Primary school science teachers want a small car that shows action and reaction: a propeller throws air one way and the car rolls the other. Pupils of 8 to 12 build it from a kit in a lesson, run it on a smooth floor, and change the direction of the thrust to see what that does to the run. The motor, the wiring and the path of the air should be visible from outside. The car should look friendly, with a face.

The classroom is dry and indoors. Schools already buy zinc-carbon AA cells, so the car runs on two of them and pupils change them themselves. Pupils may use a screwdriver, but they do not solder. Between lessons the finished cars stand in storage compartments, with the thrust left at any setting. When pupils adjust the thrust they hold the base and push at the top, often harder than they need to.

| Item | Target or limit |
|---|---|
| Volume | 50,000 a year |
| Size at any thrust setting | at most 190 long, 100 wide, 165 mm high |
| Mass with cells | at most 125 g |
| Supply | 3 V from two zinc-carbon AA cells (IEC R6, up to 14.5 x 50.5 mm), changed without tools |
| Thrust direction | set by hand, at least 40° up and 40° down from level; stays put while running |
| Running | starts unaided on a smooth level floor at every setting within 40° |
| Handling | 5 N at the top in any direction, base held, without damage |
| Classroom assembly | no soldering |
| Safety | EN 71-1 and EN IEC 62115 |
| Factory cost without cells | at most US$2.00 |

## Design

**How little thrust there is**

Everything starts from the force that two AA cells can make with air. A 130-size brushed motor wound for 3 V gives 0.00074 N·m at 9,000 rpm, which is 0.70 W. A perfect 56 mm propeller would turn that into about 0.14 N (the cube root of 2 × 1.2 × 0.00246 × 0.70²). From a simple moulded one on real cells I expect 0.08 N, and 0.05 N once the guard and the fuse have taken their share, to be tested. At a 40° setting 0.05 × cos 40° = 0.038 N still pushes forwards.

The car must therefore roll on much less. At 115 g it weighs 1.13 N. On 2 mm axles running dry in plastic, with friction of 0.3, the drag at the floor is 0.3 × 1.13 × 1 / 18.5 = 0.018 N with 37 mm wheels. With 20 mm wheels it would be 0.034 N. I take 37 mm and allow 0.025 N in all. Ball bearings would cut the drag further, but on these estimates the margin does not need them and the cost aim does not allow them.

A geared, larger propeller would give more thrust per watt. It would also add gears, a second shaft and width, so the propeller goes straight on the motor shaft.

**Where the weight sits**

The motor has to be high for the propeller to swing up and down clear of the base. The cells do not. If they rode in the tilting pod, their 30 g at about 40 mm from the hinge would add 12 N·mm to the 16 N·mm that the pod already asks of it. So they lie flat on the deck, ahead of the post.

That also keeps the car on its wheels when the pod leans back. The pod, about 44 g with its guard, can then put its weight at most 37 mm behind the hinge, or 28 mm behind the rear axle: 44 × 28 = 1,232 g·mm. The cells alone, 54.5 mm ahead of that axle, answer with 1,635.

**A hinge that stays where it is put**

A ball joint would let pupils aim the thrust sideways, which free wheels without steering cannot follow. A notched hinge offers only a few angles and needs a spring catch. I choose a friction hinge with one axis: a 3 mm tongue on the post between two cheeks under the platform, drawn together by a 2 x 10 screw with a captive spring washer.

The washer gives about 60 N when flat, and closing the fork uses 15. The tilt then holds 2 × 45 × 0.3 × 2.2 = 59 N·mm. Weight and thrust ask 16 + 2. At the loosest fit I estimate 25, which still holds if friction stays above 0.22, and the screw can be turned on as the faces wear. A pupil moves the pod with 59 / 75 = 0.8 N at the top. At 50° each way a gusset under the platform lands on the post's rod.

The 5 N push settles the post's material. Sideways the hinge cannot give way, and the tongue's neck is the weakest section, 4.4 x 3 mm. The guard's rear edge passes up to 92 mm above its root: 5 × 92 / 6.6 = 70 MPa. ABS yields at around 40, so the post is glass-filled nylon, PA6-GF30, which stands about 110 when moist. The platform stays ABS.

**A box that shows the air**

A bare motor clip on the post would be lightest and would disturb the air least, but it shows nothing of where the air comes from. I put a clear box of 68 x 38 mm ahead of the propeller. It has a 41 mm inlet in front and four windows behind, with the leads hanging visibly inside. The inlet is 1,320 mm² and the windows about 900, so the windows set the flow through the box. The propeller draws the rest of its air from around the box. I accept some loss of thrust for this.

Moulded in polystyrene at 1.2 mm, the tube alone would weigh about 9 g, high above the wheels, and it would need a polished mould. Rolled from 0.4 mm PET sheet it weighs π × 66.2 × 36 × 0.4 × 0.00138 = 4.1 g. Two thermoformed PET caps of 0.5 mm are glued over its ends. This is where the cost aim decides most: sheet, simple forming tools and steel-rule dies in place of large clear mouldings.

The motor sits in a ring of 9 mm EVA foam, in a seat 1 mm smaller than its can. The foam grips without a bracket, and the seat's flats take the torque. Eight double-sided tapes hold the ring to the rear cap. Fins and eye stalks are cut from the same foam, and two bought wiggle eyes make the face.

The propeller's tips run at about 24 m/s, so an ABS cage of about 4 g stands round them, 2.2 mm clear, on a ring of double-sided tape behind the foam. Its posts and rear grille leave gaps of at most 6 mm. The windows in the foam are 8 mm wide, because at 9 mm an 8.6 mm test finger could reach the blades through the inlet. The grille puts about 460 mm² of bars in a jet of 7.4 m/s, which costs 0.5 × 1.2 × 7.4² × 1.2 × 0.00046 = 0.018 N. I allow 0.012 N more for the narrower way in and the fuse.

**The base and the circuit**

The chassis is an ABS tray, 108 x 32 mm, with a 2.4 mm deck, ribs below and four axle bearers. At 50,000 a year the chassis, wheels, post, platform, holder, propeller and guard all justify injection moulds. That asks for draft, even walls, and side cores for the axle holes and the hinge. Wheels and propeller are PP. Both grip 2 mm steel on three flats across 1.92 mm, with a flared mouth that guides the shaft in. The wheels turn with their axles, and their long hubs leave about 2 mm of end float.

The cells lie head to tail in an open ABS holder. Four fingers keep them in, and they lift out by hand. Plated steel contacts slide into grooves in the end walls, with a coil spring at each minus pole. At the front end two plates are joined by a resettable fuse that holds 1.1 A and trips at 2.2 A. At a solder tag it would miss a short across the open end contacts; between the cells it carries every short across the pair. With about 0.4 Ω in each fresh cell and 0.1 Ω in the fuse, that is 3 / 0.9 = 3.3 A. Each plate has a groove at its outer edge only, too little for a press fit, so both are glued to the end wall. That also keeps any grip off the fuse. A bought slide switch is heat-staked on a shelf behind the cells. Two 1.3 mm leads rise ahead of the platform, enter the box through the inlet and sag inside it. That slack takes up the tilt without clips or plugs.

**Putting it together**

The bench solders the springs, the fuse, the link and both leads, stakes the switch and glues the two front plates and the box. It covers the solder tags, the switch pins and the motor's lugs with hot-melt glue, so that nothing can bridge them. The classroom order is then:

1. Axles and wheels.
2. The post, on two pegs and two screws. A 5 mm driver passes beside its collar.
3. The holder on foam tape, then the platform and its pivot screw.
4. The box, on a foam pad in the platform's saddle.
5. The motor, through the inlet into the rear cap's hole, which centres it. The foam ring is pushed over it from behind.
6. The propeller, pressed on while the shaft's far end is supported through the inlet, then the guard on its tape.
7. Fins, stalks, eyes and cells.

To change a motor, the guard's tape must be cut, the propeller pulled, the motor pushed forwards out of the foam and its two leads unsoldered.

**Check against the brief**

- Volume: met for the moulds. At about 30 s a shot, 50,000 cars take one wheel cavity 1,700 hours a year, and the other parts less. The bench work still has to be timed.
- Size: met. The car is 142 mm long with the pod level and about 178 with it leaned fully back, of 190 allowed. It is about 90 wide over the fins, of 100, and at most about 158 high, of 165, when the guard's rear edge passes over the hinge.
- Mass: not shown. The sum is about 115 g of 125 with the guard and the fuse, but with 15 g cells. Zinc-carbon ones reach about 19 g, or 123 in all, so car and cells must be weighed.
- Supply: met. Two R6 cells give 3 V and lift out without tools. Each has 14.6 mm of width, and one 50.5 long leaves its spring 3.2.
- Thrust direction: met for range, 50° each way against 40°. Holding is 25 N·mm at the loosest against 18, to be tested with worn faces and after long storage, as the ABS creeps under the screw. If the pod sags, the fork's gap must be made closer.
- Running: to be tested. I estimate 0.038 N at 40° against 0.025 N.
- Handling: to be tested. The post's 70 MPa leaves out the sharp corner where the neck meets the collar, which needs a radius. A sideways push also puts about 0.34 MPa on the edge of the 13 mm wide foam pad, so a tape of known strength has to be chosen, or the pad widened. A hard grab is beyond the design: at about 20 N fore and aft I expect the ABS at the tilt stop to yield in one spot, with the pad near its limit.
- No soldering in class: met, the bench solders every joint. Whether a class finishes the car in one lesson has to be tried.
- Safety: not met yet. The guard keeps fingers off the propeller, but long hair can still be drawn through its gaps. Before release a finer screen has to be worked out by trial against the thrust that it costs; the model doesn't have one. How hard a pull the guard's tape stands is to be tested. The tags are covered, and the fuse cuts a short across both cells. A short across one cell passes it by, limited only by that cell's own resistance, and an alkaline cell would make it hotter. The front plates need an insulating cover against that, which isn't in the model yet. A stalled motor draws 1.3 A, between the fuse's 1.1 and 2.2, and may never trip it, so its heat needs a test, as does the heat of the tripped fuse on the ABS and the glue around it.
- Cost: not costed. Parts, moulds and labour must be priced against US$2.00 before release. Direct drive, sheet and foam parts, plain bearings and a circuit without a board serve it. The guard, its mould and the fuse add to it.

One more trade-off is the switch. It is rated at 0.5 A, which is the running current, and it sees about 1.3 A at each start. That overload stays open: a switch rated for the start has to replace it, unless its maker confirms such starts, and its life needs a test.

design.py (build123d, millimetres) builds the pieces and their assembly, and ends with product, the parts list, where each made piece names the folder of its shop programs. Its other words: bodies: what moves as one, the first standing still; joins: how the copies of a body hold; joints: a tree, each at 0 in the pose drawn; holds_by: the pair that keeps a setting, or hand, or load; stops: copies that meet at the end of a range; rolls: how it runs on the floor; cables: drawn only; order: each copy with the way it comes from, and how far; show: about six seconds of the product at work; along: threaded on before the wire is fixed; yearly: how many are made in a year; spec: the ratings, loads, sizes and flows of such a product; drives: what moves each axis. Part 1 of 2:

FILE: design.py
"""KX1903 air-driven science car: two AA cells, a 130 motor and a propeller in a pod that tilts."""
from math import cos, radians, sin, sqrt, tan

from build123d import *


DRAFT, FINE_DRAFT = 1, 0.6
BASE = (Align.CENTER, Align.CENTER, Align.MIN)
TOP = (Align.CENTER, Align.CENTER, Align.MAX)

# Wheels and axles
WHEELBASE, WIDTH = 80, 74
WHEEL_D, WHEEL_W, WHEEL_WALL = 37, 15, 1.1
BAND_Z, BAND_W, BAND_RIBS, BAND_RIB_H = 5.5, 3.2, 100, 0.2
LUGS, LUG_W, LUG_SWEEP = 20, 2.8, 2.6
FACE_D, FACE_T, FACE_RISE = 25, 1.8, 0.7
SPOKES, SPOKE_W, WINDOW_IN, WINDOW_OUT = 6, 2.4, 5.4, 10.6
DIMPLE_D, DIMPLE_R, BUTTON_D, GROOVE_D, DIMPLE_DEPTH = 1.6, 3.8, 2.6, 4.3, 0.4
HUB_D, HUB_OUT, HUB_NOSE_D, HUB_NOSE_L = 6, 5.2, 4.2, 0.8
HUB_RIB_T, HUB_RIB_R, HUB_RIB_H = 0.9, 5.5, 11
AXLE_D, AXLE_L, AXLE_CHAMFER = 2, 70, 0.2
BORE_D, BORE_LANDS, BORE_FLATS, HUB_GRIP = 2.06, 2.04, 1.92, 5  # a 2 mm toy axle or motor shaft slides in on three lands, then is pressed home with about 45 N
FRONT_WHEEL_TURN, REAR_WHEEL_TURN = 17, -3
AXLE_Z = WHEEL_D / 2
WHEEL_Y = WIDTH / 2 - WHEEL_W

# Chassis
CHASSIS_L, CHASSIS_W, CHASSIS_H, CHASSIS_R = 108, 32, 4, 1.5
CHASSIS_X, DECK_Z = 1.5, 26.5
CHASSIS_WALL, CHASSIS_RIB, LONG_RIBS = 2.4, 1.4, 5  # hollow and ribbed underneath
CHASSIS_RIBS_X = (-43, -18, 7, 44)
BEARER_L, BEARER_T, BEARER_R = 11.5, 3, 3
AXLE_HOLE = 2.25  # running fit
SPARE_D, SPARE_PITCH, SPARE_COUNT, SPARE_EDGE = 2.5, 5, 5, 6
PILOT_D, BOSS_D, BOSS_H = 2.1, 5.6, 8  # for the tapping screws

# Post and tilt hinge
POST_X, TILT_Z, TILT_RANGE = 31, 69.5, 50
FOOT_D, FOOT_H, FOOT_ROUND = 18, 5, 0.7
FOOT_WALL, FOOT_RIB = 2, 1.4  # hollow underneath
DOWEL_D, DOWEL_L, DOWEL_X, DOWEL_PLAY = 2.3, 1.2, 5.5, 0.2  # two pegs place the foot on the deck
POST_D, POST_ROOT, COLLAR_W, COLLAR_H, COLLAR_DROP = 5, 0.3, 6.2, 1.3, 3.9
TONGUE_D, TONGUE_W, TONGUE_T, FORK_GAP = 6, 4.4, 3, 3.05
CHEEK_R, CHEEK_W, CHEEK_STEP_R, CHEEK_STEP_W = 3.6, 4.4, 3.3, 1.4
CHEEK_ROOT = 8  # the cheeks spread to the gussets
FORK_SLOT_L = 10  # a slot through the plate lets the cheeks close on the tongue
PIVOT_D, PIVOT_L, PIVOT_HEAD_D, PIVOT_HEAD_H, PIVOT_PITCH = 2, 10, 3.8, 1.6, 0.8  # the screw that is the tilt's pin and its clamp
PIVOT_HOLE, PIVOT_PILOT, PIVOT_WELL_D, PIVOT_WELL_DEPTH = 2.2, 1.6, 4.8, 2
WASHER_D, WASHER_BORE, WASHER_T = 4.5, 1.8, 0.3  # a curved spring washer, 0.5 high when free and pressed flat by about 60 N
NECK_D, NECK_L = 1.7, 0.8  # the washer is captive between the screw's head and its thread
PIVOT_SEAT_Y = FORK_GAP / 2 + CHEEK_W - PIVOT_WELL_DEPTH
STOP_T, STOP_L, STOP_DROP, STOP_REACH = 4.4, 1.3, 8, 13  # the gussets that end the tilt
SCREW_D, SCREW_HEAD_D, SCREW_HEAD_H, SCREW_Y = 2.6, 4.9, 2.1, 5.6  # a 5 mm driver passes the collar
SCREW_L, SCREW_HOLE = 12, 2.9

# Platform, measured from the tilt axis
PLATFORM_L, PLATFORM_W, PLATFORM_Z, PLATFORM_H = 36, 73, 2.5, 3
PLATFORM_T, PLATFORM_RIM = 2, 1.5  # hollow underneath
LIP_T, LIP_H = 2, 3
WING_HOLE_D, WING_HOLE_Y, NOTCH_W, NOTCH_L = 7, 18.5, 6, 5
SADDLE_H = 0.7  # a shallow bed of the box's shape lies under the pad

# Foam and tape
FOAM_T, PAD_T, TAPE_T = 9, 1, 0.1
DRUM_PAD_W, EYE_PAD = 13, (13, 14)
HOLDER_PAD = (44, 20)
TAPE, SPOKE_TAPE_R, RIM_TAPE_R = (19, 6), 23, 31

# Clear box
DRUM_X, DRUM_L, DRUM_D = 13.5, 38, 68
CAP_H, CAP_ROUND, CAP_WALL, CAP_DISH_D, CAP_DISH = 9, 1, 0.5, 60, 0.6
INLET_D = 41  # its edge turns out to the level of the rim, where it is trimmed
MOTOR_HOLE_PLAY = 0.4  # the rear cap's flat floor repeats the ring's spokes, and its hole pilots the motor
TUBE_D, TUBE_WALL = 66.6, 0.4  # it slides into the caps with a glue line of 0.06 to 0.2
TUBE_L = DRUM_L - 2 * CAP_ROUND
RIM_STEP, RAMP_L = (DRUM_D - TUBE_D) / 2, 1  # the caps stand above the tube; fins and pad ramp down between them
BARE_L = DRUM_L - 2 * CAP_H
PLATFORM_TOP = TILT_Z + PLATFORM_Z + PLATFORM_H
POD_Z = PLATFORM_TOP + PAD_T + TUBE_D / 2

# Motor ring, fins, stalks and eyes
RING_D, RING_IN_D, RING_HUB_D, RING_SPOKE_W, RING_SPOKE_TURN = 70, 54, 38, 8, 45  # windows 8 wide stop a finger
RING_SQUEEZE = 1  # the seat is smaller than the motor can
RING_X = DRUM_X + DRUM_L + TAPE_T
FIN_L, FIN_H, FIN_ANGLES = 26, 12, (-16, 49, 131, 196)
STALK_R, STALK_W, STALK_RISE, STALK_ANGLE = 26.5, 11, 3, 69
STALK_X, STALK_Y = CHASSIS_X - CHASSIS_L / 2, 31
EYE_D, EYE_DOME_D, EYE_H, EYE_BACK_T, EYE_WALL, PUPIL_D, PUPIL_T = 18, 17, 5.5, 0.6, 0.25, 10.5, 0.4
EYE_X, EYE_Y, EYE_Z = STALK_X - PAD_T, 18.5, 48.5

# Motor, size 130: measured along the shaft from the can's closed end
MOTOR_X = 65.5
CAN_D, CAN_FLATS, CAN_L, CAN_WALL, NOSE_D, NOSE_L = 20, 15, 20, 0.6, 6, 1.7
BELL_L, BELL_BOSS_D, BELL_BOSS_L, BELL_WALL = 5, 10, 2.3, 1.2
SHAFT_D, SHAFT_L, SHAFT_OUT = 2, 38, 9.5
MOTOR_LUG_Y, MOTOR_LUG_Z, MOTOR_LUG_OUT, MOTOR_LUG_W = 5.2, -21.5, 9.2, 2
CAN_TAB_W, CAN_SLIT_W, CAN_VENT_D, CAN_VENT_Z = 2.3, 0.9, 1.6, -2
BELL_NOTCH, BELL_KEEL_W, BELL_SLOT, BELL_SLOT_Y, BELL_BOSS_FLAT = (3.6, 3.8), 7, (6, 0.9), -2.7, 4.2
BUSH_BORE, SLEEVE_D, END_FLOAT = 2.06, 3.2, 0.15
MAGNET_T, MAGNET_L, MAGNET_SPAN = 2.4, 12, 88
ARMATURE_D, ARMATURE_L, ARMATURE_Z, POLES, TOOTH_W = 13, 8.5, -9, 3, 1.8
CORE_HUB_D, SHOE_T, INSULATOR_T, COIL_T, COIL_H = 4, 0.9, 0.4, 2, 2.6
STACK_L = ARMATURE_L + 2 * INSULATOR_T
CLIP_WIRE, CLIP_L, CLIP_Z = 0.6, 11, -16.5
COMMUTATOR_D, COMMUTATOR_L, COMMUTATOR_Z, BRUSH_T = 4, 5, -23, 0.15

# Propeller: left-handed, measured from the front rim of its hub
PROP_X, PROP_TURN = 71.5, 60
PROP_D, BLADES, BLADE_T, BLADE_Z, BLADE_CAMBER = 56, 4, 0.8, 2.4, 0.8
BLADE_ROOT, BLADE_TIP = (4, 27), (30, 11)  # radius and blade angle
BLADE_EDGE = ((6, 3), (10, 5), (15, 7.8), (20, 9.3), (24, 8.3), (26.8, 4.9))  # radius and half chord
PROP_HUB_D, PROP_HUB_H, PROP_DOME, PROP_WALL = 13.5, 6.5, 0.8, 1.2
PROP_BOSS_D, PROP_BOSS_OUT = 4.5, 1.5
BLEND_R, BLEND_SWELL = 8.5, 0.8  # inside this radius each face of a blade swells into the hub

# Propeller guard, measured from the front of its foot
GUARD_L, GUARD_FOOT_T, GUARD_T, GUARD_IN_R, GUARD_RIM_R = 22, 1.2, 2, 30.2, 29  # the rim passes inside the foot, so the mould opens straight
GUARD_POSTS, GUARD_POST_W, GUARD_POST_T = 30, 1.5, 2
GUARD_SPOKES, GUARD_BAR, GUARD_GAP = 6, 1.2, 6

# Cell holder, for two IEC R6 (AA) cells
CELL_D, CELL_L, CELL_PIP_D, CELL_PIP_H, CELL_Y = 14.3, 50.3, 5.1, 1.2, 7.8
HOLDER_X, HOLDER_L, HOLDER_W, HOLDER_H = -14.5, 57.5, 32.5, 6.5
HOLDER_WALL, HOLDER_SIDE, HOLDER_FLOOR = 1.2, 1.1, 1
END_H, END_SHOULDER, GUIDE_T, GUIDE_LAP = 13, 5, 1.5, 0.8
FINGER_W, FINGER_X, FINGER_H, FINGER_BARB = 7, 11.7, 12.8, 1.1  # cells of 14 to 14.5 lift out with 4 to 7.5 N
DIVIDER_L, DIVIDER_T, DIVIDER_H, DIVIDER_ROOT, DIVIDER_KNEE = 46, 1, 12.4, 2, 6  # keeps each cell under its own fingers
SHELF_L, SHELF_W, SHELF_Z, SHELF_T, SHELF_BLEND = 8.5, 21, 7.2, 1.4, 1.2
PEG_D, PEG_HEAD_D, PEG_HEAD_H = 2, 3.2, 1.4
HOLDER_Z = DECK_Z + PAD_T
CELL_Z = HOLDER_FLOOR + CELL_D / 2
FINGER_TIP_Z = CELL_Z + sqrt((CELL_D / 2 + 0.05) ** 2 - (CELL_D / 2 - FINGER_BARB) ** 2)
BAY_L = HOLDER_L - 2 * HOLDER_WALL

# Contacts
CONTACT_T, CONTACT_W, CONTACT_TOP, CONTACT_BEND_R = 0.3, 9, 12, 0.3
CONTACT_GRIP, BARB_H, BARB_L, BARB_Z = 0.2, 0.25, 1.5, 4  # a barb on each edge bites into its groove
BRIDGE_W = 2 * CELL_Y + CONTACT_W
BRIDGE_PLAY = 0.1  # the bridge's halves have no barbs: they lie free in their groove and are glued to the wall
STUD_D, STUD_H = 4, 0.8  # its top lies 0.4 behind the guides, well within the shortest IEC R6 pip of 1
TAG_W, TAG_L, TAG_Z, TAG_HOLE = 2.6, 7.5, 0.7, 1
CONTACT_LOW = TAG_Z + CONTACT_T + CONTACT_BEND_R + 0.7 - CELL_Z
SPRING_D, SPRING_WIRE, SPRING_COILS, SPRING_FREE = 5, 0.4, 3, 7.3  # 2.5 to 3.7 N on the shortest to longest cell
SPRING_L = BAY_L - 2 * CONTACT_T - STUD_H - CELL_L
FUSE_L, FUSE_W, FUSE_T, FUSE_GAP = 4.5, 3.2, 0.8, 3  # size 1812, soldered across the gap between the bridge's halves

# Slide switch, type SS-12F15
FLANGE_L, FLANGE_W, FLANGE_T, FLANGE_PITCH, FLANGE_HOLE = 19.5, 5.4, 0.4, 15, 2.2
SWITCH_L, SWITCH_H, KNOB_W, KNOB_H, SWITCH_TRAVEL = 10.5, 4, 3, 5, 3
PIN_PITCH, PIN_L, PIN, WAFER_T = 3, 3, (1.6, 0.4), 0.8
SWITCH_DX = HOLDER_L / 2 + 3.6
SWITCH_X, SWITCH_Z = HOLDER_X + SWITCH_DX, HOLDER_Z + SHELF_Z + SHELF_T

LEAD_D, LINK_D = 1.3, 0.6


def slope(angle):
    return tan(radians(angle))


def press_bore(depth, grip):
    """A blind, tapered bore with three lands that guide a shaft, and step in to grip it at the bottom. Origin: its mouth."""
    mouth_r, land_r, flat_r = BORE_D / 2 + depth * slope(FINE_DRAFT), BORE_LANDS / 2, BORE_FLATS / 2
    with BuildPart(mode=Mode.PRIVATE) as flat:
        with BuildSketch(Plane.XZ):
            Polygon((flat_r, depth), (flat_r, depth - grip), (land_r, depth - grip - 0.5), (land_r, 0), (mouth_r + 0.1, 0), (mouth_r + 0.1, depth), align=None)
        extrude(amount=flat_r, both=True)
    with BuildPart(mode=Mode.PRIVATE) as bore:
        Cone(mouth_r, BORE_D / 2, depth, align=BASE)
        with PolarLocations(0, 3):
            add(flat.part, mode=Mode.SUBTRACT)
        Cone(mouth_r + 0.3, flat_r - 0.1, 0.6, align=BASE)
    return bore.part


def make_chassis():
    """A shallow tray, open below, with four axle bearers. Origin: the deck, midway between the axles."""
    drop = DECK_Z - AXLE_Z
    with BuildPart() as chassis:
        with BuildSketch(Plane.XY.offset(-CHASSIS_H)), Locations((CHASSIS_X, 0)):
            RectangleRounded(CHASSIS_L, CHASSIS_W, CHASSIS_R)
        extrude(amount=CHASSIS_H, taper=DRAFT)
        fillet(chassis.edges().group_by(Axis.Z)[-1], 0.4)
        with BuildSketch(Plane.XY.offset(-CHASSIS_H)), Locations((CHASSIS_X, 0)):
            RectangleRounded(CHASSIS_L - 2 * CHASSIS_WALL, CHASSIS_W - 2 * CHASSIS_WALL, 0.6)
        extrude(amount=CHASSIS_H - CHASSIS_WALL, taper=DRAFT, mode=Mode.SUBTRACT)
        fillet(chassis.edges().filter_by_position(Axis.Z, -CHASSIS_WALL - 0.01, -CHASSIS_WALL + 0.01), 0.5)
        # Ribs, and bosses for the post's screws
        with BuildSketch(Plane.XY.offset(-CHASSIS_WALL)):
            with Locations(*[(x, 0) for x in CHASSIS_RIBS_X]):
                Rectangle(CHASSIS_RIB, CHASSIS_W - CHASSIS_WALL)
            with Locations((CHASSIS_RIBS_X[0], 0)), GridLocations(0, SCREW_Y, 1, LONG_RIBS):
                Rectangle(CHASSIS_RIBS_X[-1] - CHASSIS_RIBS_X[0], CHASSIS_RIB, align=(Align.MIN, Align.CENTER))
        extrude(amount=CHASSIS_WALL - CHASSIS_H, taper=DRAFT)
        with BuildSketch(Plane.XY.offset(-CHASSIS_WALL)), Locations((POST_X, -SCREW_Y), (POST_X, SCREW_Y)):
            Circle(BOSS_D / 2)
        extrude(amount=CHASSIS_WALL - BOSS_H, taper=DRAFT)
        # Axle bearers, hanging from the side walls
        with BuildPart(mode=Mode.PRIVATE) as bearer:
            with BuildSketch(Plane.XZ):
                with BuildLine():
                    x = BEARER_L / 2
                    flanks = Polyline((1 - x, -drop), (-x, -CHASSIS_H), (-x - 0.1, -1), (x + 0.1, -1), (x, -CHASSIS_H), (x - 1, -drop))
                    ThreePointArc(flanks @ 0, (0, -drop - BEARER_R), flanks @ 1)
                make_face()
            extrude(amount=BEARER_T, both=True)
            with BuildSketch(Plane.XY.offset(-1)):
                Rectangle(2 * BEARER_L, BEARER_T)
            extrude(amount=-drop - BEARER_R, taper=FINE_DRAFT, mode=Mode.INTERSECT)
        with GridLocations(WHEELBASE, CHASSIS_W - BEARER_T - 0.3, 2, 2):
            add(bearer.part)
        with BuildSketch(Plane.XZ), Locations((-WHEELBASE / 2, -drop), (WHEELBASE / 2, -drop)):
            Circle(AXLE_HOLE / 2)
        extrude(amount=CHASSIS_W, both=True, mode=Mode.SUBTRACT)
        with BuildSketch():
            with Locations((CHASSIS_X, 0)), GridLocations(CHASSIS_L - 2 * SPARE_EDGE, SPARE_PITCH, 2, SPARE_COUNT):
                Circle(SPARE_D / 2)
            with Locations((POST_X, -SCREW_Y), (POST_X, SCREW_Y)):
                Circle(PILOT_D / 2)
        extrude(amount=-BOSS_H, mode=Mode.SUBTRACT)
        with Locations((POST_X, -SCREW_Y), (POST_X, SCREW_Y)):
            Cone(PILOT_D / 2, SCREW_HOLE / 2, 0.4, align=TOP, mode=Mode.SUBTRACT)
        with Locations((POST_X - DOWEL_X, 0), (POST_X + DOWEL_X, 0)):
            Cylinder((DOWEL_D + DOWEL_PLAY) / 2, DOWEL_L + DOWEL_PLAY, align=TOP, mode=Mode.SUBTRACT)
    return chassis.part


def make_axle():
    with BuildPart() as axle:
        Cylinder(AXLE_D / 2, AXLE_L)
        chamfer(axle.edges().filter_by(GeomType.CIRCLE), AXLE_CHAMFER)
    return axle.part


def wheel_room():
    """The hollow of the wheel, before the hub stands in it."""
    r, roof = WHEEL_D / 2 - 0.6 - WHEEL_WALL, WHEEL_W - FACE_T
    with BuildPart() as room:
        with BuildSketch(Plane.XZ):
            with BuildLine():
                Polyline((r - 2.4, roof), (0, roof), (0, 0), (r, 0), (r - 0.2, BAND_Z + BAND_W), (r - 0.8, roof - 1.8))
                RadiusArc((r - 0.8, roof - 1.8), (r - 2.4, roof), -2.1)
            make_face()
        revolve(axis=Axis.Z)
    return room.part


def wheel_lug():
    """One shoulder lug: square on the tread, sweeping round as it runs down the side wall."""
    r, foot, top = WHEEL_D / 2, FACE_D / 2 + 1.2, WHEEL_W - 0.2
    with BuildPart() as lug:
        with BuildSketch(Plane.XY.offset(BAND_Z + BAND_W)):
            with BuildLine():
                lead = Line((r + 1, LUG_W / 2), (r - 1.8, LUG_W / 2))
                trail = Line((r + 1, -LUG_W / 2), (r - 1.8, -LUG_W / 2))
                lead_arc = TangentArc(lead @ 1, (foot - 1, LUG_W / 2 + LUG_SWEEP - 0.6), tangent=(-1, 0))
                trail_arc = TangentArc(trail @ 1, (foot - 0.4, LUG_SWEEP - LUG_W / 2), tangent=(-1, 0))
                Line(lead @ 0, trail @ 0)
                Line(lead_arc @ 1, trail_arc @ 1)
            make_face()
        extrude(amount=WHEEL_W - BAND_Z - BAND_W, dir=(0, 0, 1), taper=DRAFT)
        with BuildSketch(Plane.XZ) as crown:
            Polygon((foot, BAND_Z), (r - 0.25, BAND_Z), (r - 0.4, top - 0.5), (foot + 1.5, top), (foot, top - 0.4), align=None)
            fillet(crown.vertices().group_by(Axis.X)[-2], 1.2)
        revolve(axis=Axis.Z, mode=Mode.INTERSECT)
    return lug.part


def make_wheel():
    """A treaded shell, open inboard. Origin: the middle of the open rim; +z points away from the car."""
    r, wall_top, roof = WHEEL_D / 2, WHEEL_W - FACE_RISE, WHEEL_W - FACE_T
    room, lug, bore = wheel_room(), wheel_lug(), press_bore(AXLE_L / 2 - WHEEL_Y + HUB_OUT, HUB_GRIP)
    with BuildPart() as wheel:
        with BuildSketch(Plane.XZ):
            with BuildLine():
                Polyline((r - 3.4, wall_top), (FACE_D / 2 + 0.1, wall_top), (FACE_D / 2, WHEEL_W), (0, WHEEL_W), (0, 0),
                         (r - 0.6, 0), (r - 0.45, BAND_Z), (r - 0.65, BAND_Z + BAND_W), (r - 1.4, wall_top - 2.1))
                RadiusArc((r - 1.4, wall_top - 2.1), (r - 3.4, wall_top), -2.6)
            make_face()
        revolve(axis=Axis.Z)
        # Tread: a finely ribbed band between two staggered rows of lugs
        with BuildSketch(Plane.XY.offset(BAND_Z)):
            Circle(r - BAND_RIB_H)
            with PolarLocations(r - BAND_RIB_H, BAND_RIBS):
                Rectangle(2 * BAND_RIB_H, 0.6)
        extrude(amount=BAND_W, taper=DRAFT)
        with BuildPart(mode=Mode.PRIVATE) as inner_lug:
            with BuildSketch(Plane.XY.offset(BAND_Z)):
                Circle(r - 0.15)
                with Locations((r - 0.5, 0)):
                    Rectangle(1.2, LUG_W, mode=Mode.INTERSECT)
            extrude(amount=-BAND_Z, taper=DRAFT)
        with PolarLocations(0, LUGS, start_angle=180 / LUGS):
            add(inner_lug.part)
        with PolarLocations(0, LUGS):
            add(lug)
        add(room, mode=Mode.SUBTRACT)
        # Hub, with a thrust nose, a rib behind each spoke, and a blind bore that the axle bottoms in
        with BuildSketch(Plane.XY.offset(HUB_NOSE_L - HUB_OUT)):
            Circle(HUB_D / 2 - 0.15)
        extrude(amount=HUB_OUT - HUB_NOSE_L + roof, taper=-FINE_DRAFT)
        with Locations((0, 0, -HUB_OUT)):
            Cone(HUB_NOSE_D / 2 - 0.2, HUB_NOSE_D / 2, HUB_NOSE_L, align=BASE)
        with BuildPart(mode=Mode.PRIVATE) as rib:
            with BuildSketch(Plane.XZ):
                Polygon((0, roof), (HUB_RIB_R, roof), (HUB_D / 2 - 0.3, roof - HUB_RIB_H), (0, roof - HUB_RIB_H), align=None)
            extrude(amount=HUB_RIB_T, both=True)
            with BuildSketch(Plane.XY.offset(roof)):
                Rectangle(FACE_D, HUB_RIB_T)
            extrude(amount=-HUB_RIB_H, taper=FINE_DRAFT, mode=Mode.INTERSECT)
        with PolarLocations(0, SPOKES, start_angle=180 / SPOKES):
            add(rib.part)
        with Locations((0, 0, -HUB_OUT)):
            add(bore, mode=Mode.SUBTRACT)
        # Spoked face
        with BuildSketch(Plane.XY.offset(WHEEL_W)) as windows:
            Circle(WINDOW_OUT)
            RegularPolygon(WINDOW_IN, SPOKES, major_radius=False, rotation=180 / SPOKES, mode=Mode.SUBTRACT)
            with PolarLocations(WINDOW_OUT, SPOKES, start_angle=180 / SPOKES):
                Rectangle(2 * WINDOW_OUT, SPOKE_W, mode=Mode.SUBTRACT)
            fillet(windows.vertices(), 1)
        extrude(amount=-FACE_T, mode=Mode.SUBTRACT)
        with BuildSketch(Plane.XY.offset(WHEEL_W)):
            Circle(GROOVE_D / 2)
            Circle(BUTTON_D / 2, mode=Mode.SUBTRACT)
            with PolarLocations(DIMPLE_R, SPOKES):
                Circle(DIMPLE_D / 2)
        extrude(amount=-DIMPLE_DEPTH, mode=Mode.SUBTRACT)
    return wheel.part


def make_post():
    """A rod on a round foot, ending in the tongue of the tilt hinge. Origin: the middle of the sole."""
    axis_z = TILT_Z - DECK_Z
    collar_z, r = axis_z - COLLAR_DROP, FOOT_D / 2
    with BuildPart() as post:
        # The foot's top falls away from the mould's parting
        Cylinder(r, FOOT_H, align=BASE)
        with BuildSketch(Plane.XZ):
            eaves = FOOT_H - FOOT_D * slope(FINE_DRAFT)
            Polygon((-FOOT_D, 0), (FOOT_D, 0), (FOOT_D, eaves), (0, FOOT_H), (-FOOT_D, eaves), align=None)
        extrude(amount=FOOT_D, both=True, mode=Mode.INTERSECT)
        fillet(post.edges().filter_by(GeomType.ELLIPSE), FOOT_ROUND)
        with BuildSketch():
            Circle(r - FOOT_WALL)
        extrude(amount=FOOT_H - FOOT_WALL, taper=DRAFT, mode=Mode.SUBTRACT)
        # Screw bosses, and a cross of ribs under the rod
        with BuildSketch(Plane.XY.offset(FOOT_H - FOOT_WALL)):
            with Locations((0, -SCREW_Y), (0, SCREW_Y)):
                Circle(BOSS_D / 2)
            with PolarLocations(0, 2, angular_range=180):
                Rectangle(FOOT_D - FOOT_WALL, FOOT_RIB)
        extrude(amount=FOOT_WALL - FOOT_H, taper=DRAFT)
        with Locations((-DOWEL_X, 0, -DOWEL_L), (DOWEL_X, 0, -DOWEL_L)):
            Cone(DOWEL_D / 2 - 0.3, DOWEL_D / 2, 0.4, align=BASE)
            with Locations((0, 0, 0.4)):
                Cylinder(DOWEL_D / 2, DOWEL_L + FOOT_H - FOOT_WALL, align=BASE)
        with Locations((0, -SCREW_Y), (0, SCREW_Y)):
            Cylinder(SCREW_HOLE / 2, FOOT_H, align=BASE, mode=Mode.SUBTRACT)
        with BuildSketch(Plane.XZ):
            with BuildLine():
                toe, heel = (POST_D / 2 + POST_ROOT, FOOT_H - 0.1), (POST_D / 2, FOOT_H + POST_ROOT)
                Polyline(heel, (POST_D / 2, collar_z - COLLAR_H), (0, collar_z - COLLAR_H), (0, FOOT_H - 0.1), toe)
                TangentArc(heel, toe, tangent=(0, -1))
            make_face()
        revolve(axis=Axis.Z)
        # The collar spreads sideways only, under the cheeks
        with BuildSketch(Plane.XY.offset(collar_z - COLLAR_H)):
            Circle(POST_D / 2)
        with BuildSketch(Plane.XY.offset(collar_z)):
            Ellipse(POST_D / 2, COLLAR_W / 2)
        loft()
        with BuildSketch(Plane.XZ), Locations((0, axis_z)):
            Circle(TONGUE_D / 2)
            Rectangle(TONGUE_W, COLLAR_DROP, align=(Align.CENTER, Align.MAX))
        extrude(amount=TONGUE_T / 2, both=True)
        chamfer(post.edges().filter_by(GeomType.CIRCLE).filter_by(lambda e: abs(e.radius - TONGUE_D / 2) < 1e-6), 0.2)
        with Locations((0, 0, axis_z)):
            Cylinder(PIVOT_HOLE / 2, TONGUE_T, rotation=(90, 0, 0), mode=Mode.SUBTRACT)
    return post.part


def cheek(radius, width, root):
    """One step of a cheek of the fork, which spreads to root on each side where it joins the platform."""
    ceiling = PLATFORM_Z + PLATFORM_H - PLATFORM_T
    with BuildPart(mode=Mode.PRIVATE) as step:
        with BuildSketch(Plane.XZ) as section:
            Circle(radius)
            Polygon((-radius, 0), (radius, 0), (root, ceiling), (-root, ceiling), align=None)
            with Locations((0, ceiling)):
                Rectangle(2 * root + 2, 0.5, align=(Align.CENTER, Align.MIN))
            fillet(section.vertices().filter_by(lambda v: abs(v.Y - ceiling) < 0.01 and abs(v.X) < root + 0.5), 0.6)
        extrude(amount=-FORK_GAP - width)
        # Drafted faces, which stand at their sizes on the level of the axis
        draft = (ceiling + 0.5) * slope(FINE_DRAFT)
        with BuildSketch(Plane.XY.offset(ceiling + 0.5)), Locations((0, (FORK_GAP + width) / 2)):
            Rectangle(PLATFORM_L, width + 2 * draft)
        extrude(amount=-3 * CHEEK_R, taper=FINE_DRAFT, mode=Mode.INTERSECT)
    return step.part


def box_bed(depth):
    """The outside of the box, grown by depth, as the pad follows it: over a cap, down on the tube and over the other cap. Origin: the box's middle."""
    cap_r, tube_r = DRUM_D / 2 - CAP_H * slope(DRAFT) + depth, TUBE_D / 2 + depth
    with BuildPart() as bed:
        with BuildSketch():
            Polygon((0, 0), (DRUM_L, 0), (DRUM_L, cap_r), (BARE_L / 2, cap_r), (BARE_L / 2 - RAMP_L, tube_r), (0, tube_r), align=None)
            mirror(about=Plane.YZ)
        revolve(axis=Axis.X)
    return bed.part


def make_platform():
    """A crosswise plate with end lips, a saddle for the box, and a fork below that is clamped on the post. Origin: the tilt axis."""
    top = PLATFORM_Z + PLATFORM_H
    ceiling, bed = top - PLATFORM_T, box_bed(PAD_T)
    steps = cheek(CHEEK_R, CHEEK_W - CHEEK_STEP_W, CHEEK_ROOT), cheek(CHEEK_STEP_R, CHEEK_W, CHEEK_STEP_R + 0.1)
    with BuildPart() as platform:
        with BuildSketch(Plane.XY.offset(PLATFORM_Z)):
            RectangleRounded(PLATFORM_L, PLATFORM_W, 0.6)
        extrude(amount=PLATFORM_H + LIP_H, taper=DRAFT)
        with BuildSketch(Plane.XY.offset(top + SADDLE_H)):
            Rectangle(2 * PLATFORM_L, DRUM_PAD_W)
        extrude(amount=LIP_H, mode=Mode.SUBTRACT)
        wing = (PLATFORM_W - DRUM_PAD_W) / 2 - LIP_T
        with BuildSketch(Plane.XY.offset(top)), GridLocations(0, DRUM_PAD_W + wing, 1, 2):
            Rectangle(2 * PLATFORM_L, wing)
        extrude(amount=LIP_H, taper=-DRAFT, mode=Mode.SUBTRACT)
        with Locations((DRUM_X + DRUM_L / 2 - POST_X, 0, POD_Z - TILT_Z)):
            add(bed, mode=Mode.SUBTRACT)
        with BuildSketch(Plane.XY.offset(PLATFORM_Z)):
            Rectangle(PLATFORM_L - 2 * PLATFORM_RIM, PLATFORM_W - 2 * PLATFORM_RIM)
            with Locations((-PLATFORM_L / 2, 0)):
                Rectangle(2 * (NOTCH_L + PLATFORM_RIM), NOTCH_W + 2 * PLATFORM_RIM, mode=Mode.SUBTRACT)
        extrude(amount=PLATFORM_H - PLATFORM_T, taper=DRAFT, mode=Mode.SUBTRACT)
        fillet(platform.edges().filter_by_position(Axis.Z, ceiling - 0.01, ceiling + 0.01), 0.5)
        with BuildSketch(Plane.XY.offset(PLATFORM_Z)):
            with Locations((-PLATFORM_L / 2, 0)):
                RectangleRounded(2 * NOTCH_L, NOTCH_W, 0.6)
            with Locations((0, -WING_HOLE_Y), (0, WING_HOLE_Y)):
                Circle(WING_HOLE_D / 2)
        extrude(amount=PLATFORM_H + SADDLE_H, taper=-DRAFT, mode=Mode.SUBTRACT)
        # Cheeks, stepped down on their outer side: the screw's head is sunk in the left one, and its thread holds in the right one
        with PolarLocations(0, 2):
            for step in steps:
                add(step)
        with BuildSketch(Plane.XY.offset(ceiling)):
            RectangleRounded(FORK_SLOT_L, FORK_GAP - 2 * ceiling * slope(FINE_DRAFT), 1)
        extrude(amount=PLATFORM_T + SADDLE_H, taper=-DRAFT, mode=Mode.SUBTRACT)
        with Locations(Plane.XZ):
            Cylinder(PIVOT_HOLE / 2, 2 * CHEEK_W, align=BASE, mode=Mode.SUBTRACT)
            Cylinder(PIVOT_PILOT / 2, 2 * CHEEK_W, align=TOP, mode=Mode.SUBTRACT)
        with BuildSketch(Plane.XZ.offset(PIVOT_SEAT_Y)):
            Circle(PIVOT_WELL_D / 2)
        extrude(amount=CHEEK_W, mode=Mode.SUBTRACT)
        # At each end of the tilt a gusset lands on the rod, in a saddle of its shape
        toe = Vector(POST_D / 2, -STOP_DROP).rotate(Axis.Z, TILT_RANGE)
        with BuildPart(mode=Mode.PRIVATE) as stop:
            with BuildSketch(Plane.XZ):
                Polygon((toe.X - STOP_L, ceiling), (toe.X - STOP_L + 0.1, toe.Y - 0.6), (toe.X + 0.2, toe.Y - 0.6), (STOP_REACH, ceiling), align=None)
            extrude(amount=STOP_T, both=True)
            with BuildSketch(Plane.XY.offset(ceiling)):
                Rectangle(PLATFORM_L, STOP_T)
            extrude(amount=-2 * STOP_DROP, taper=DRAFT, mode=Mode.INTERSECT)
            Cylinder(POST_D / 2, 4 * STOP_DROP, rotation=(0, -TILT_RANGE, 0), mode=Mode.SUBTRACT)
        with PolarLocations(0, 2):
            add(stop.part)
    return platform.part


def pan_screw(d, length, head_d, head_h, tip_d, point):
    """A pan-head screw with a cross recess; its shank narrows to tip_d over the length of the point."""
    r, head_r = d / 2, head_d / 2
    mouth, floor = 0.57 * head_r, head_h / 3
    with BuildPart() as screw:
        with BuildSketch(Plane.XZ):
            with BuildLine():
                Polyline((0.65 * head_r, head_h), (0, head_h), (0, -length), (tip_d / 2, -length), (r, point - length), (r, 0), (head_r, 0), (head_r, head_h / 2))
                RadiusArc((head_r, head_h / 2), (0.65 * head_r, head_h), -head_r / 2)
            make_face()
        revolve(axis=Axis.Z)
        for plane in (Plane.XZ, Plane.YZ):
            with BuildSketch(plane):
                Polygon((-mouth, head_h), (-0.4, floor), (0.4, floor), (mouth, head_h), align=None)
            extrude(amount=0.3, both=True, mode=Mode.SUBTRACT)
    return screw.part


def make_screw():
    return pan_screw(SCREW_D, SCREW_L, SCREW_HEAD_D, SCREW_HEAD_H, 0.5, 0.8 * SCREW_D)


def make_pivot_screw():
    plain = pan_screw(PIVOT_D, PIVOT_L, PIVOT_HEAD_D, PIVOT_HEAD_H, PIVOT_PILOT - 0.2, 0.3)
    with BuildPart() as screw:
        add(plain)
        with BuildSketch():
            Circle(PIVOT_D)
            Circle(NECK_D / 2, mode=Mode.SUBTRACT)
        extrude(amount=-NECK_L, mode=Mode.SUBTRACT)
    return screw.part


def make_pivot_washer():
    with BuildPart() as washer:
        Cylinder(WASHER_D / 2, WASHER_T, align=BASE)
        Cylinder(WASHER_BORE / 2, WASHER_T, align=BASE, mode=Mode.SUBTRACT)
    return washer.part


def finger_window():
    """The room under a finger of the holder, through which the mould forms its barb."""
    with BuildPart() as window:
        with BuildSketch(Plane.XY.offset(CELL_Z)), Locations((0, HOLDER_W / 2 - HOLDER_SIDE)):
            Rectangle(FINGER_W, 2, align=(Align.CENTER, Align.MAX))
        extrude(amount=-CELL_Z, taper=-FINE_DRAFT)
    return window.part


def make_holder(staked=True):
    """An open tray for two cells, with a shelf for the switch. Origin: the middle of its underside."""
    inner_y, shelf_top, window = HOLDER_W / 2 - HOLDER_SIDE, SHELF_Z + SHELF_T, finger_window()
    with BuildPart() as holder:
        with BuildSketch(Plane.XY.offset(HOLDER_H)):
            RectangleRounded(HOLDER_L, HOLDER_W, 0.6)
        extrude(amount=-HOLDER_H, taper=FINE_DRAFT)
        with BuildSketch(Plane.XY.offset(HOLDER_H)):
            Rectangle(BAY_L, 2 * inner_y)
        extrude(amount=HOLDER_FLOOR - HOLDER_H, taper=FINE_DRAFT, mode=Mode.SUBTRACT)
        # End walls with sloping shoulders, thick enough to guide the contacts
        with BuildPart(mode=Mode.PRIVATE) as end:
            with BuildSketch(Plane.YZ.offset(HOLDER_L / 2)) as gable:
                y = HOLDER_W / 2 - 0.6
                Polygon((-y, HOLDER_FLOOR), (y, HOLDER_FLOOR), (y, HOLDER_H), (y - 0.6, END_H - 2.6), (y - END_SHOULDER, END_H),
                        (END_SHOULDER - y, END_H), (0.6 - y, END_H - 2.6), (-y, HOLDER_H), align=None)
                fillet(gable.vertices().filter_by(lambda v: v.Y > HOLDER_H + 1), 2.5)
            extrude(amount=-HOLDER_WALL - GUIDE_T)
            with BuildSketch(Plane.XZ):
                back, front = HOLDER_L / 2, BAY_L / 2 - GUIDE_T
                Polygon((front, HOLDER_FLOOR), (back - 0.3, HOLDER_FLOOR), (back, HOLDER_H), (back - 0.1, END_H), (front + 0.15, END_H), align=None)
            extrude(amount=HOLDER_W, both=True, mode=Mode.INTERSECT)
        with PolarLocations(0, 2):
            add(end.part)
        # Tapered grooves: the bridge goes in freely from above, the end contacts from below, gripped by their edges
        for x, y, width in ((-BAY_L / 2, 0, BRIDGE_W + CONTACT_GRIP + BRIDGE_PLAY), (BAY_L / 2, -CELL_Y, CONTACT_W), (BAY_L / 2, CELL_Y, CONTACT_W)):
            with BuildSketch(Plane.XY.offset(HOLDER_FLOOR)), Locations(Location((x, y), 180 if x > 0 else 0)):
                Rectangle(CONTACT_T, width - CONTACT_GRIP, align=(Align.MIN, Align.CENTER))
                Rectangle(GUIDE_T + 1, width - 2 * GUIDE_LAP, align=(Align.MIN, Align.CENTER))
            extrude(amount=END_H, taper=-FINE_DRAFT, mode=Mode.SUBTRACT)
        with Locations((BAY_L / 2, -CELL_Y), (BAY_L / 2, CELL_Y)):
            for length, width in ((GUIDE_T, CONTACT_W + 2 * BARB_H), (SPRING_FREE + 1, SPRING_D + 1)):
                Box(length, width, HOLDER_FLOOR, align=(Align.MAX, Align.CENTER, Align.MIN), mode=Mode.SUBTRACT)
            Box(2 * HOLDER_WALL, TAG_W + 0.6, TAG_Z + CONTACT_T, align=(Align.MIN, Align.CENTER, Align.MIN), mode=Mode.SUBTRACT)
        # The divider between the cells rises to the fingers' barbs, and its root spreads into the corner under them
        with BuildPart(mode=Mode.PRIVATE) as divider:
            with BuildSketch(Plane.YZ):
                taper = (DIVIDER_H - DIVIDER_KNEE) / 2 * slope(FINE_DRAFT)
                Polygon((0, HOLDER_FLOOR), (DIVIDER_ROOT / 2, HOLDER_FLOOR), (DIVIDER_T / 2 + taper, DIVIDER_KNEE), (DIVIDER_T / 2 - taper, DIVIDER_H),
                        (0, DIVIDER_H), align=None)
                mirror(about=Plane.YZ)
            extrude(amount=DIVIDER_L, both=True)
            with BuildSketch(Plane.XY.offset(HOLDER_FLOOR)):
                Rectangle(DIVIDER_L, HOLDER_W)
            extrude(amount=DIVIDER_H, taper=DRAFT, mode=Mode.INTERSECT)
        add(divider.part)
        # Fingers that snap over the cells, each above a window in the floor
        tip_y, tip_z = CELL_Y + CELL_D / 2 - FINGER_BARB, FINGER_TIP_Z
        with BuildPart(mode=Mode.PRIVATE) as finger:
            with BuildSketch(Plane.YZ):
                with BuildLine():
                    Polyline((inner_y, CELL_Z), (inner_y, HOLDER_H), (HOLDER_W / 2 - 0.05, HOLDER_H))
                    RadiusArc((HOLDER_W / 2 - 0.05, HOLDER_H), (tip_y + 1.3, FINGER_H), -22)
                    Polyline((tip_y + 1.3, FINGER_H), (tip_y + 0.3, FINGER_H), (tip_y, tip_z))
                    RadiusArc((tip_y, tip_z), (inner_y, CELL_Z), CELL_D / 2)
                make_face()
            extrude(amount=FINGER_W / 2, both=True)
        with PolarLocations(0, 2), Locations((-FINGER_X, 0), (FINGER_X, 0)):
            add(finger.part)
            add(window, mode=Mode.SUBTRACT)
        # Switch shelf
        with BuildSketch(Plane.XY.offset(SHELF_Z)) as shelf:
            with Locations((HOLDER_L / 2 - 0.1, 0)):
                Rectangle(SHELF_L + 0.1, SHELF_W, align=(Align.MIN, Align.CENTER))
                Rectangle(0.5, SHELF_W + 2 * SHELF_BLEND + 0.4, align=(Align.MAX, Align.CENTER))
            fillet(shelf.vertices().filter_by(lambda v: abs(v.Y) < SHELF_W / 2 + 0.1 and v.X < HOLDER_L / 2), SHELF_BLEND)
            fillet(shelf.vertices().group_by(Axis.X)[-1], 1.5)
            with Locations((SWITCH_DX, 0)):
                Rectangle(FLANGE_W + 0.2, SWITCH_L + 0.3, mode=Mode.SUBTRACT)
        extrude(amount=SHELF_T)
        with Locations((SWITCH_DX, -FLANGE_PITCH / 2, shelf_top), (SWITCH_DX, FLANGE_PITCH / 2, shelf_top)):
            crown_d = 0.6 * PEG_HEAD_D
            if staked:
                Cylinder(PEG_D / 2, FLANGE_T, align=BASE)
                with Locations((0, 0, FLANGE_T)):
                    Cone(PEG_HEAD_D / 2, crown_d / 2, PEG_HEAD_H, align=BASE)
            else:
                head = PEG_HEAD_H * (PEG_HEAD_D**2 + PEG_HEAD_D * crown_d + crown_d**2) / (3 * PEG_D**2)
                Cylinder(PEG_D / 2, FLANGE_T + head, align=BASE)
    return holder.part


def stud():
    """The emboss of a contact, on a sheet that lies on z = 0: what it adds, and the hollow under it."""
    with BuildPart() as boss:
        with Locations((0, 0, CONTACT_T)):
            Cone(STUD_D / 2, STUD_D / 2 - STUD_H, STUD_H, align=BASE)
    with BuildPart() as hollow:
        Cone(STUD_D / 2, STUD_D / 2 - STUD_H, STUD_H, align=BASE)
    return boss.part, hollow.part


def barb(width, way):
    """The corners of the barb on a contact's edge; way is 1 if the contact is pushed up into its groove, -1 if down."""
    x, y = width / 2, BARB_Z - CELL_Z
    return (x, y), (x + BARB_H, y), (x, y + way * BARB_L)


def make_fuse():
    with BuildPart() as fuse:
        Box(FUSE_L, FUSE_W, FUSE_T, align=BASE)
    return fuse.part


def make_bridge(side):
    """One half of the bridge that joins the cells in series through the fuse; side is -1 or 1. Origin: on its back, between the studs; +y is up."""
    boss, hollow = stud()
    with BuildPart() as bridge:
        with BuildSketch():
            with Locations((0, (CONTACT_TOP + HOLDER_FLOOR) / 2 - CELL_Z)):
                RectangleRounded(BRIDGE_W, CONTACT_TOP - HOLDER_FLOOR, 1)
        extrude(amount=CONTACT_T)
        with Locations((-CELL_Y, 0), (CELL_Y, 0)):
            add(boss)
            add(hollow, mode=Mode.SUBTRACT)
        with Locations((side * FUSE_GAP / 2, 0)):
            Box(BRIDGE_W, 2 * CONTACT_TOP, 2 * CONTACT_TOP, align=(Align.MIN if side > 0 else Align.MAX, Align.CENTER, Align.CENTER), mode=Mode.INTERSECT)
    return bridge.part


def make_contact():
    """A plate with a stud, and a solder tag bent back under the end wall. Origin: on its back, at the stud; +y is up."""
    boss, hollow = stud()
    sole, outer_r = TAG_Z - CELL_Z, CONTACT_BEND_R + CONTACT_T
    with BuildPart() as contact:
        with BuildSketch():
            Polygon(*barb(CONTACT_W, 1), align=None)
            mirror(about=Plane.YZ)
            with Locations((0, CONTACT_LOW)):
                RectangleRounded(CONTACT_W, CONTACT_TOP - CELL_Z - CONTACT_LOW, 1, align=(Align.CENTER, Align.MIN))
        extrude(amount=CONTACT_T)
        with BuildSketch(Plane.YZ) as tag:
            Polygon((CONTACT_LOW, 0), (CONTACT_LOW, CONTACT_T), (sole, CONTACT_T), (sole, -TAG_L), (sole + CONTACT_T, -TAG_L), (sole + CONTACT_T, 0), align=None)
            fillet(tag.vertices().sort_by_distance((sole, CONTACT_T))[0], outer_r)
            fillet(tag.vertices().sort_by_distance((sole + CONTACT_T, 0))[0], CONTACT_BEND_R)
        extrude(amount=TAG_W / 2, both=True)
        with Locations((0, sole, TAG_W / 2 - TAG_L)):
            Cylinder(TAG_HOLE / 2, 1, rotation=(90, 0, 0), mode=Mode.SUBTRACT)
        add(boss)
        add(hollow, mode=Mode.SUBTRACT)
    return contact.part


def make_spring():
    with BuildPart() as spring:
        Cylinder(SPRING_D / 2, SPRING_L, align=BASE)
        Cylinder(SPRING_D / 2 - SPRING_WIRE, SPRING_L, align=BASE, mode=Mode.SUBTRACT)
    return spring.part


def make_cell():
    with BuildPart() as cell:
        Cylinder(CELL_D / 2, CELL_L - CELL_PIP_H, align=BASE)
        fillet(cell.edges().filter_by(GeomType.CIRCLE), 0.5)
        Cylinder(CELL_PIP_D / 2, CELL_L, align=BASE)
    return cell.part


def make_switch():
    """Frame and terminals of the slide switch. Origin: the middle of the flange's underside."""
    with BuildPart() as switch:
        with BuildSketch():
            RectangleRounded(FLANGE_W, FLANGE_L, 1)
            with GridLocations(0, FLANGE_PITCH, 1, 2):
                Circle(FLANGE_HOLE / 2, mode=Mode.SUBTRACT)
        extrude(amount=FLANGE_T)
        Box(FLANGE_W, SWITCH_L, SWITCH_H - WAFER_T, align=TOP)
        with Locations((0, 0, FLANGE_T)):
            Box(KNOB_W + 0.2, KNOB_W + SWITCH_TRAVEL, 1, align=TOP, mode=Mode.SUBTRACT)
        Box(FLANGE_W - 1, SWITCH_L - 1, SWITCH_H - 1.4, align=TOP, mode=Mode.SUBTRACT)
        with Locations((0, 0, WAFER_T - SWITCH_H)), GridLocations(0, PIN_PITCH, 1, 3):
            Box(*PIN, WAFER_T + PIN_L, align=TOP)
    return switch.part


def make_switch_base():
    """The phenolic wafer that carries the terminals."""
    with BuildPart() as base:
        with BuildSketch():
            Rectangle(FLANGE_W, SWITCH_L)
            with GridLocations(0, PIN_PITCH, 1, 3):
                Rectangle(*PIN, mode=Mode.SUBTRACT)
        extrude(amount=WAFER_T)
    return base.part


def make_knob():
    """The slider of the switch, with its serrated knob."""
    with BuildPart() as knob:
        Box(KNOB_W, KNOB_W, KNOB_H + FLANGE_T, align=BASE)
        with Locations((0, 0, -0.05)):
            Box(FLANGE_W - 1.2, SWITCH_L - SWITCH_TRAVEL - 1.2, SWITCH_H - 1.5, align=TOP)
        Box(KNOB_W, KNOB_W, 1, align=TOP)
        with Locations((0, 0, KNOB_H + FLANGE_T)), GridLocations(0, 0.7, 1, 4):
            Box(KNOB_W, 0.3, 0.3, rotation=(45, 0, 0), mode=Mode.SUBTRACT)
    return knob.part


def cap_body(inset, dish):
    """The solid shape of a box cap, inset from its outside, with its floor sunk by dish. Origin: the middle of its mouth."""
    r, top = DRUM_D / 2 - inset, CAP_H - inset
    dish_r = CAP_DISH_D / 2 + inset / 2
    floor = [(dish_r, top), (dish_r - dish, top - dish)] if dish else []
    with BuildPart() as body:
        with BuildSketch(Plane.XZ) as section:
            Polygon((0, 0), (r, 0), (r - top * slope(DRAFT), top), *floor, (0, top - dish), align=None)
            fillet(section.vertices().group_by(Axis.X)[-2], CAP_ROUND - inset)
        revolve(axis=Axis.Z)
    return body.part


def cap(dish, openings):
    outside, inside = cap_body(0, dish), cap_body(CAP_WALL, dish)
    with BuildPart() as lid:
        add(outside)
        add(inside, mode=Mode.SUBTRACT)
        if dish:
            with BuildSketch(Plane.XY.offset(CAP_H)):
                add(openings)
                offset(amount=CAP_WALL)
            extrude(amount=-dish)
        extrude(openings, amount=CAP_H, mode=Mode.SUBTRACT)
    return lid.part


def inlet():
    with BuildSketch() as opening:
        Circle(INLET_D / 2)
    return opening.sketch


def outlets():
    """The ring's four windows, and the hole that the motor passes."""
    windows, hole = ring_windows(), can_section(-MOTOR_HOLE_PLAY / 2)
    with BuildSketch() as openings:
        add(windows)
        add(hole)
    return openings.sketch


def make_front_cap():
    return cap(CAP_DISH, inlet())


def make_rear_cap():
    return cap(0, outlets())


def make_tube():
    """A strip of sheet, rolled up and welded flush. Its seam is on +x, and lies on the pad."""
    with BuildPart() as tube:
        Cylinder(TUBE_D / 2, TUBE_L)
        Cylinder(TUBE_D / 2 - TUBE_WALL, TUBE_L, mode=Mode.SUBTRACT)
    return tube.part


def can_section(inset=0):
    """The flat-sided outline of a 130 motor."""
    with BuildSketch() as section:
        Circle(CAN_D / 2 - inset)
        Rectangle(2 * CAN_D, CAN_FLATS - 2 * inset, mode=Mode.INTERSECT)
    return section.sketch


def ring_windows():
    with BuildSketch() as windows:
        Circle(RING_IN_D / 2)
        Circle(RING_HUB_D / 2, mode=Mode.SUBTRACT)
        with PolarLocations(0, 2, start_angle=RING_SPOKE_TURN, angular_range=180):
            Rectangle(RING_D, RING_SPOKE_W, mode=Mode.SUBTRACT)
        fillet(windows.vertices(), 0.5)
    return windows.sketch


def make_ring():
    seat, windows = can_section(RING_SQUEEZE / 2), ring_windows()
    with BuildPart() as ring:
        with BuildSketch():
            Circle(RING_D / 2)
            add(seat, mode=Mode.SUBTRACT)
            add(windows, mode=Mode.SUBTRACT)
        extrude(amount=FOAM_T)
    return ring.part


def make_fin():
    """A wedge whose base reaches down to its tape between the caps, and clears their rims at both ends. Origin: the middle of its base; +y points to the tip."""
    toe, sole, relief = FIN_L / 2 + 0.6, BARE_L / 2 - RAMP_L, RIM_STEP - TAPE_T
    with BuildPart() as fin:
        with BuildSketch() as outline:
            Polygon((0, 0), (sole, 0), (sole + RAMP_L - 0.2, relief), (toe, relief), (0, FIN_H), align=None)
            mirror(about=Plane.YZ)
            fillet(outline.vertices().group_by(Axis.Y)[-1], 0.5)
            fillet(outline.vertices().filter_by(lambda v: abs(v.X) > FIN_L / 2), 0.3)
        extrude(amount=FOAM_T / 2, both=True)
    return fin.part

def make_stalk():
    """An arc of foam. Origin: on the level of its sole, under the arc's centre; it stands on the +x side."""
    with BuildPart() as stalk:
        with BuildSketch() as outline:
            with Locations((0, STALK_RISE)):
                Circle(STALK_R)
                Circle(STALK_R - STALK_W, mode=Mode.SUBTRACT)
            far = 2 * STALK_R
            Polygon((0, 0), (far, 0), (far * cos(radians(STALK_ANGLE)), STALK_RISE + far * sin(radians(STALK_ANGLE))), (0, STALK_RISE),
                    align=None, mode=Mode.INTERSECT)
            fillet(outline.vertices(), 0.5)
        extrude(amount=FOAM_T / 2, both=True)
    return stalk.part


def strip(size, thickness):
    with BuildPart() as piece:
        with BuildSketch():
            RectangleRounded(*size, 0.5)
        extrude(amount=thickness)
    return piece.part


def make_holder_pad():
    return strip(HOLDER_PAD, PAD_T)


def make_drum_pad():
    """A length of foam tape off the roll, as it lies in the saddle: bent to the box, at its free thickness. Origin: the middle of its underside."""
    under, over = box_bed(PAD_T), box_bed(0)
    with BuildPart() as pad:
        with Locations((0, 0, POD_Z - PLATFORM_TOP)):
            add(under)
            add(over, mode=Mode.SUBTRACT)
        with BuildSketch():
            Rectangle(DRUM_L, DRUM_PAD_W)
        extrude(amount=3 * PAD_T, both=True, mode=Mode.INTERSECT)
    return pad.part


def make_stalk_pad():
    return strip((FOAM_T, STALK_W), PAD_T)


def make_eye_pad():
    return strip(EYE_PAD, PAD_T)


def make_tape():
    return strip(TAPE, TAPE_T)


def make_eye_back():
    with BuildPart() as back:
        Cylinder(EYE_D / 2, EYE_BACK_T, align=BASE)
    return back.part


def make_eye_dome():
    r, h = EYE_DOME_D / 2, EYE_H - EYE_BACK_T
    with BuildPart() as dome:
        with BuildSketch(Plane.XZ):
            Ellipse(r, h)
            Rectangle(EYE_D, 2 * EYE_WALL)
            Ellipse(r - EYE_WALL, h - EYE_WALL, mode=Mode.SUBTRACT)
            Rectangle(EYE_D, EYE_D, align=Align.MIN, mode=Mode.INTERSECT)
        revolve(axis=Axis.Z)
    return dome.part


def make_pupil():
    with BuildPart() as pupil:
        Cylinder(PUPIL_D / 2, PUPIL_T, align=BASE)
    return pupil.part


def make_motor_can():
    """Drawn steel can, with the bearing nose and two tabs that hold the end bell."""
    outside, inside = can_section(), can_section(CAN_WALL)
    with BuildPart() as can:
        extrude(outside, amount=-CAN_L)
        fillet(can.edges().group_by(Axis.Z)[-1], 0.8)
        Cylinder(NOSE_D / 2, NOSE_L, align=BASE)
        extrude(Pos(0, 0, -CAN_WALL) * inside, amount=-CAN_L, mode=Mode.SUBTRACT)
        Cylinder(NOSE_D / 2 - CAN_WALL, 4 * NOSE_L, mode=Mode.SUBTRACT)
        with PolarLocations(CAN_D / 2, 2):
            with Locations((0, 0, -CAN_L)), GridLocations(0, CAN_TAB_W + CAN_SLIT_W, 1, 2):
                Box(3, CAN_SLIT_W, 4, mode=Mode.SUBTRACT)
            with Locations((-0.1, 0, -CAN_L)):
                Box(1.6, CAN_TAB_W, CAN_WALL, align=(Align.MAX, Align.CENTER, Align.MAX))
            with Locations((0, 0, CAN_VENT_Z)):
                Cylinder(CAN_VENT_D / 2, 3, rotation=(0, 90, 0), mode=Mode.SUBTRACT)
    return can.part


def make_motor_bell():
    """The plastic end bell: rear bearing, brush room, and a notch for each tab."""
    outside, spigot, room = can_section(), can_section(CAN_WALL), can_section(CAN_WALL + BELL_WALL)
    back = -CAN_L - BELL_L
    with BuildPart() as bell:
        extrude(Pos(0, 0, -CAN_L) * outside, amount=-BELL_L)
        fillet(bell.edges().group_by(Axis.Z)[0], 0.9)
        extrude(Pos(0, 0, -CAN_L) * spigot, amount=2)
        with Locations((0, -CAN_FLATS / 2, -CAN_L)):
            Box(BELL_KEEL_W, 2, BELL_L - 0.4, align=TOP)
        with BuildSketch(Plane.XY.offset(back)):
            Circle(BELL_BOSS_D / 2)
            with Locations((0, BELL_BOSS_FLAT)):
                Rectangle(BELL_BOSS_D, BELL_BOSS_D, align=(Align.CENTER, Align.MIN), mode=Mode.SUBTRACT)
            with Locations((0, -BELL_BOSS_D / 2 + 0.4)):
                Circle(0.7, mode=Mode.SUBTRACT)
            with Locations((0, BELL_SLOT_Y)):
                Rectangle(*BELL_SLOT, mode=Mode.SUBTRACT)
        extrude(amount=-BELL_BOSS_L)
        extrude(Pos(0, 0, back + BELL_WALL) * room, amount=2 * BELL_L, mode=Mode.SUBTRACT)
        with Locations((0, 0, back - BELL_BOSS_L)):
            Cylinder(BUSH_BORE / 2, BELL_L, align=BASE, mode=Mode.SUBTRACT)
            Cone(2, 1.4, 0.6, align=BASE, mode=Mode.SUBTRACT)
        with BuildSketch(Plane.XY.offset(-CAN_L)), PolarLocations(CAN_D / 2, 2):
            RectangleRounded(*BELL_NOTCH, 1.1)
        extrude(amount=-BELL_L, mode=Mode.SUBTRACT)
        with Locations(*[(side * MOTOR_LUG_Y, -CAN_FLATS / 2, MOTOR_LUG_Z) for side in (-1, 1)]):
            Box(BRUSH_T, 6, MOTOR_LUG_W, mode=Mode.SUBTRACT)
    return bell.part


def make_motor_brush():
    """A bronze leaf that bears on the commutator; its tail is the solder lug. Origin: the shaft, at the leaf's middle."""
    rest, root = COMMUTATOR_D / 2, MOTOR_LUG_Y - BRUSH_T / 2
    path = [(root, -MOTOR_LUG_OUT), (root, -4.4), (rest, -1.5), (rest, 2)]
    with BuildPart() as brush:
        with BuildSketch():
            Polygon(*path[::-1], *[(x + BRUSH_T, y) for x, y in path], align=None)
        extrude(amount=MOTOR_LUG_W / 2, both=True)
    return brush.part


def make_motor_magnet():
    r = CAN_D / 2 - CAN_WALL
    with BuildPart() as magnet:
        with BuildSketch(Plane.XZ), Locations((r - MAGNET_T / 2, 0)):
            Rectangle(MAGNET_T, MAGNET_L)
        revolve(axis=Axis.Z, revolution_arc=MAGNET_SPAN)
    return magnet.part


def make_motor_bush():
    with BuildPart() as bush:
        Cylinder(NOSE_D / 2 - CAN_WALL, NOSE_L, align=BASE)
        Cylinder(BUSH_BORE / 2, NOSE_L, align=BASE, mode=Mode.SUBTRACT)
    return bush.part


def make_motor_shaft():
    with BuildPart() as shaft:
        with Locations((0, 0, SHAFT_OUT)):
            Cylinder(SHAFT_D / 2, SHAFT_L, align=TOP)
        chamfer(shaft.edges().filter_by(GeomType.CIRCLE), 0.3)
    return shaft.part


def make_motor_clip():
    """A U of spring wire that wedges the two magnets apart."""
    r, half = CAN_D / 2 - CAN_WALL - 1, radians(MAGNET_SPAN / 2)
    x, y = r * cos(half) - CLIP_WIRE / 2 * sin(half), r * sin(half) + CLIP_WIRE / 2 * cos(half)
    with BuildPart() as clip:
        with BuildLine() as path:
            FilletPolyline((-x, y, CLIP_Z + CLIP_L), (-x, y, CLIP_Z), (x, y, CLIP_Z), (x, y, CLIP_Z + CLIP_L), radius=1.5)
        with BuildSketch(Plane(path.line @ 0, z_dir=path.line % 0)):
            Circle(CLIP_WIRE / 2)
        sweep(path=path.line)
    return clip.part


def pole_star(length):
    """The three-pole outline of the armature."""
    r = ARMATURE_D / 2
    with BuildPart() as core:
        with BuildSketch():
            Circle(r)
            Circle(r - SHOE_T, mode=Mode.SUBTRACT)
            with PolarLocations(r, POLES, start_angle=180 / POLES):
                Rectangle(3, 2, mode=Mode.SUBTRACT)
            with PolarLocations(r / 2, POLES):
                Rectangle(r - 1, TOOTH_W)
            Circle(CORE_HUB_D / 2)
            Circle(SHAFT_D / 2, mode=Mode.SUBTRACT)
        extrude(amount=length / 2, both=True)
    return core.part


def make_motor_core():
    return pole_star(ARMATURE_L)


def make_motor_insulator():
    return pole_star(INSULATOR_T)


def make_motor_coil():
    """The winding round one tooth."""
    with BuildPart() as coil:
        with BuildSketch(Plane.YZ.offset(CORE_HUB_D / 2 + 0.1)):
            RectangleRounded(TOOTH_W + 2 * COIL_T, STACK_L + 2 * COIL_T, COIL_T)
            Rectangle(TOOTH_W, STACK_L, mode=Mode.SUBTRACT)
        extrude(amount=COIL_H)
    return coil.part


def make_motor_commutator():
    """Three copper segments on a sleeve, whose end carries the propeller's thrust into the bell."""
    sleeve_z = -CAN_L - BELL_L + BELL_WALL + END_FLOAT
    with BuildPart() as commutator:
        with Locations((0, 0, COMMUTATOR_Z)):
            Cylinder(COMMUTATOR_D / 2 - 0.02, COMMUTATOR_L, align=BASE)
            with Locations((0, 0, COMMUTATOR_L)):
                Cylinder(SLEEVE_D, 0.8, align=BASE)
            with PolarLocations(COMMUTATOR_D / 2, POLES):
                Box(0.6, 0.3, COMMUTATOR_L, align=BASE, mode=Mode.SUBTRACT)
        with Locations((0, 0, sleeve_z)):
            Cylinder(SLEEVE_D / 2, ARMATURE_Z - STACK_L / 2 - sleeve_z, align=BASE)
        Cylinder(SHAFT_D / 2, 2 * SHAFT_L, mode=Mode.SUBTRACT)
    return commutator.part


def make_motor_spacer():
    """Sets the armature's end float against the bush."""
    length = -CAN_WALL - END_FLOAT - ARMATURE_Z - STACK_L / 2
    with BuildPart() as spacer:
        Cylinder(SLEEVE_D / 2, length, align=BASE)
        Cylinder(SHAFT_D / 2, length, align=BASE, mode=Mode.SUBTRACT)
    return spacer.part
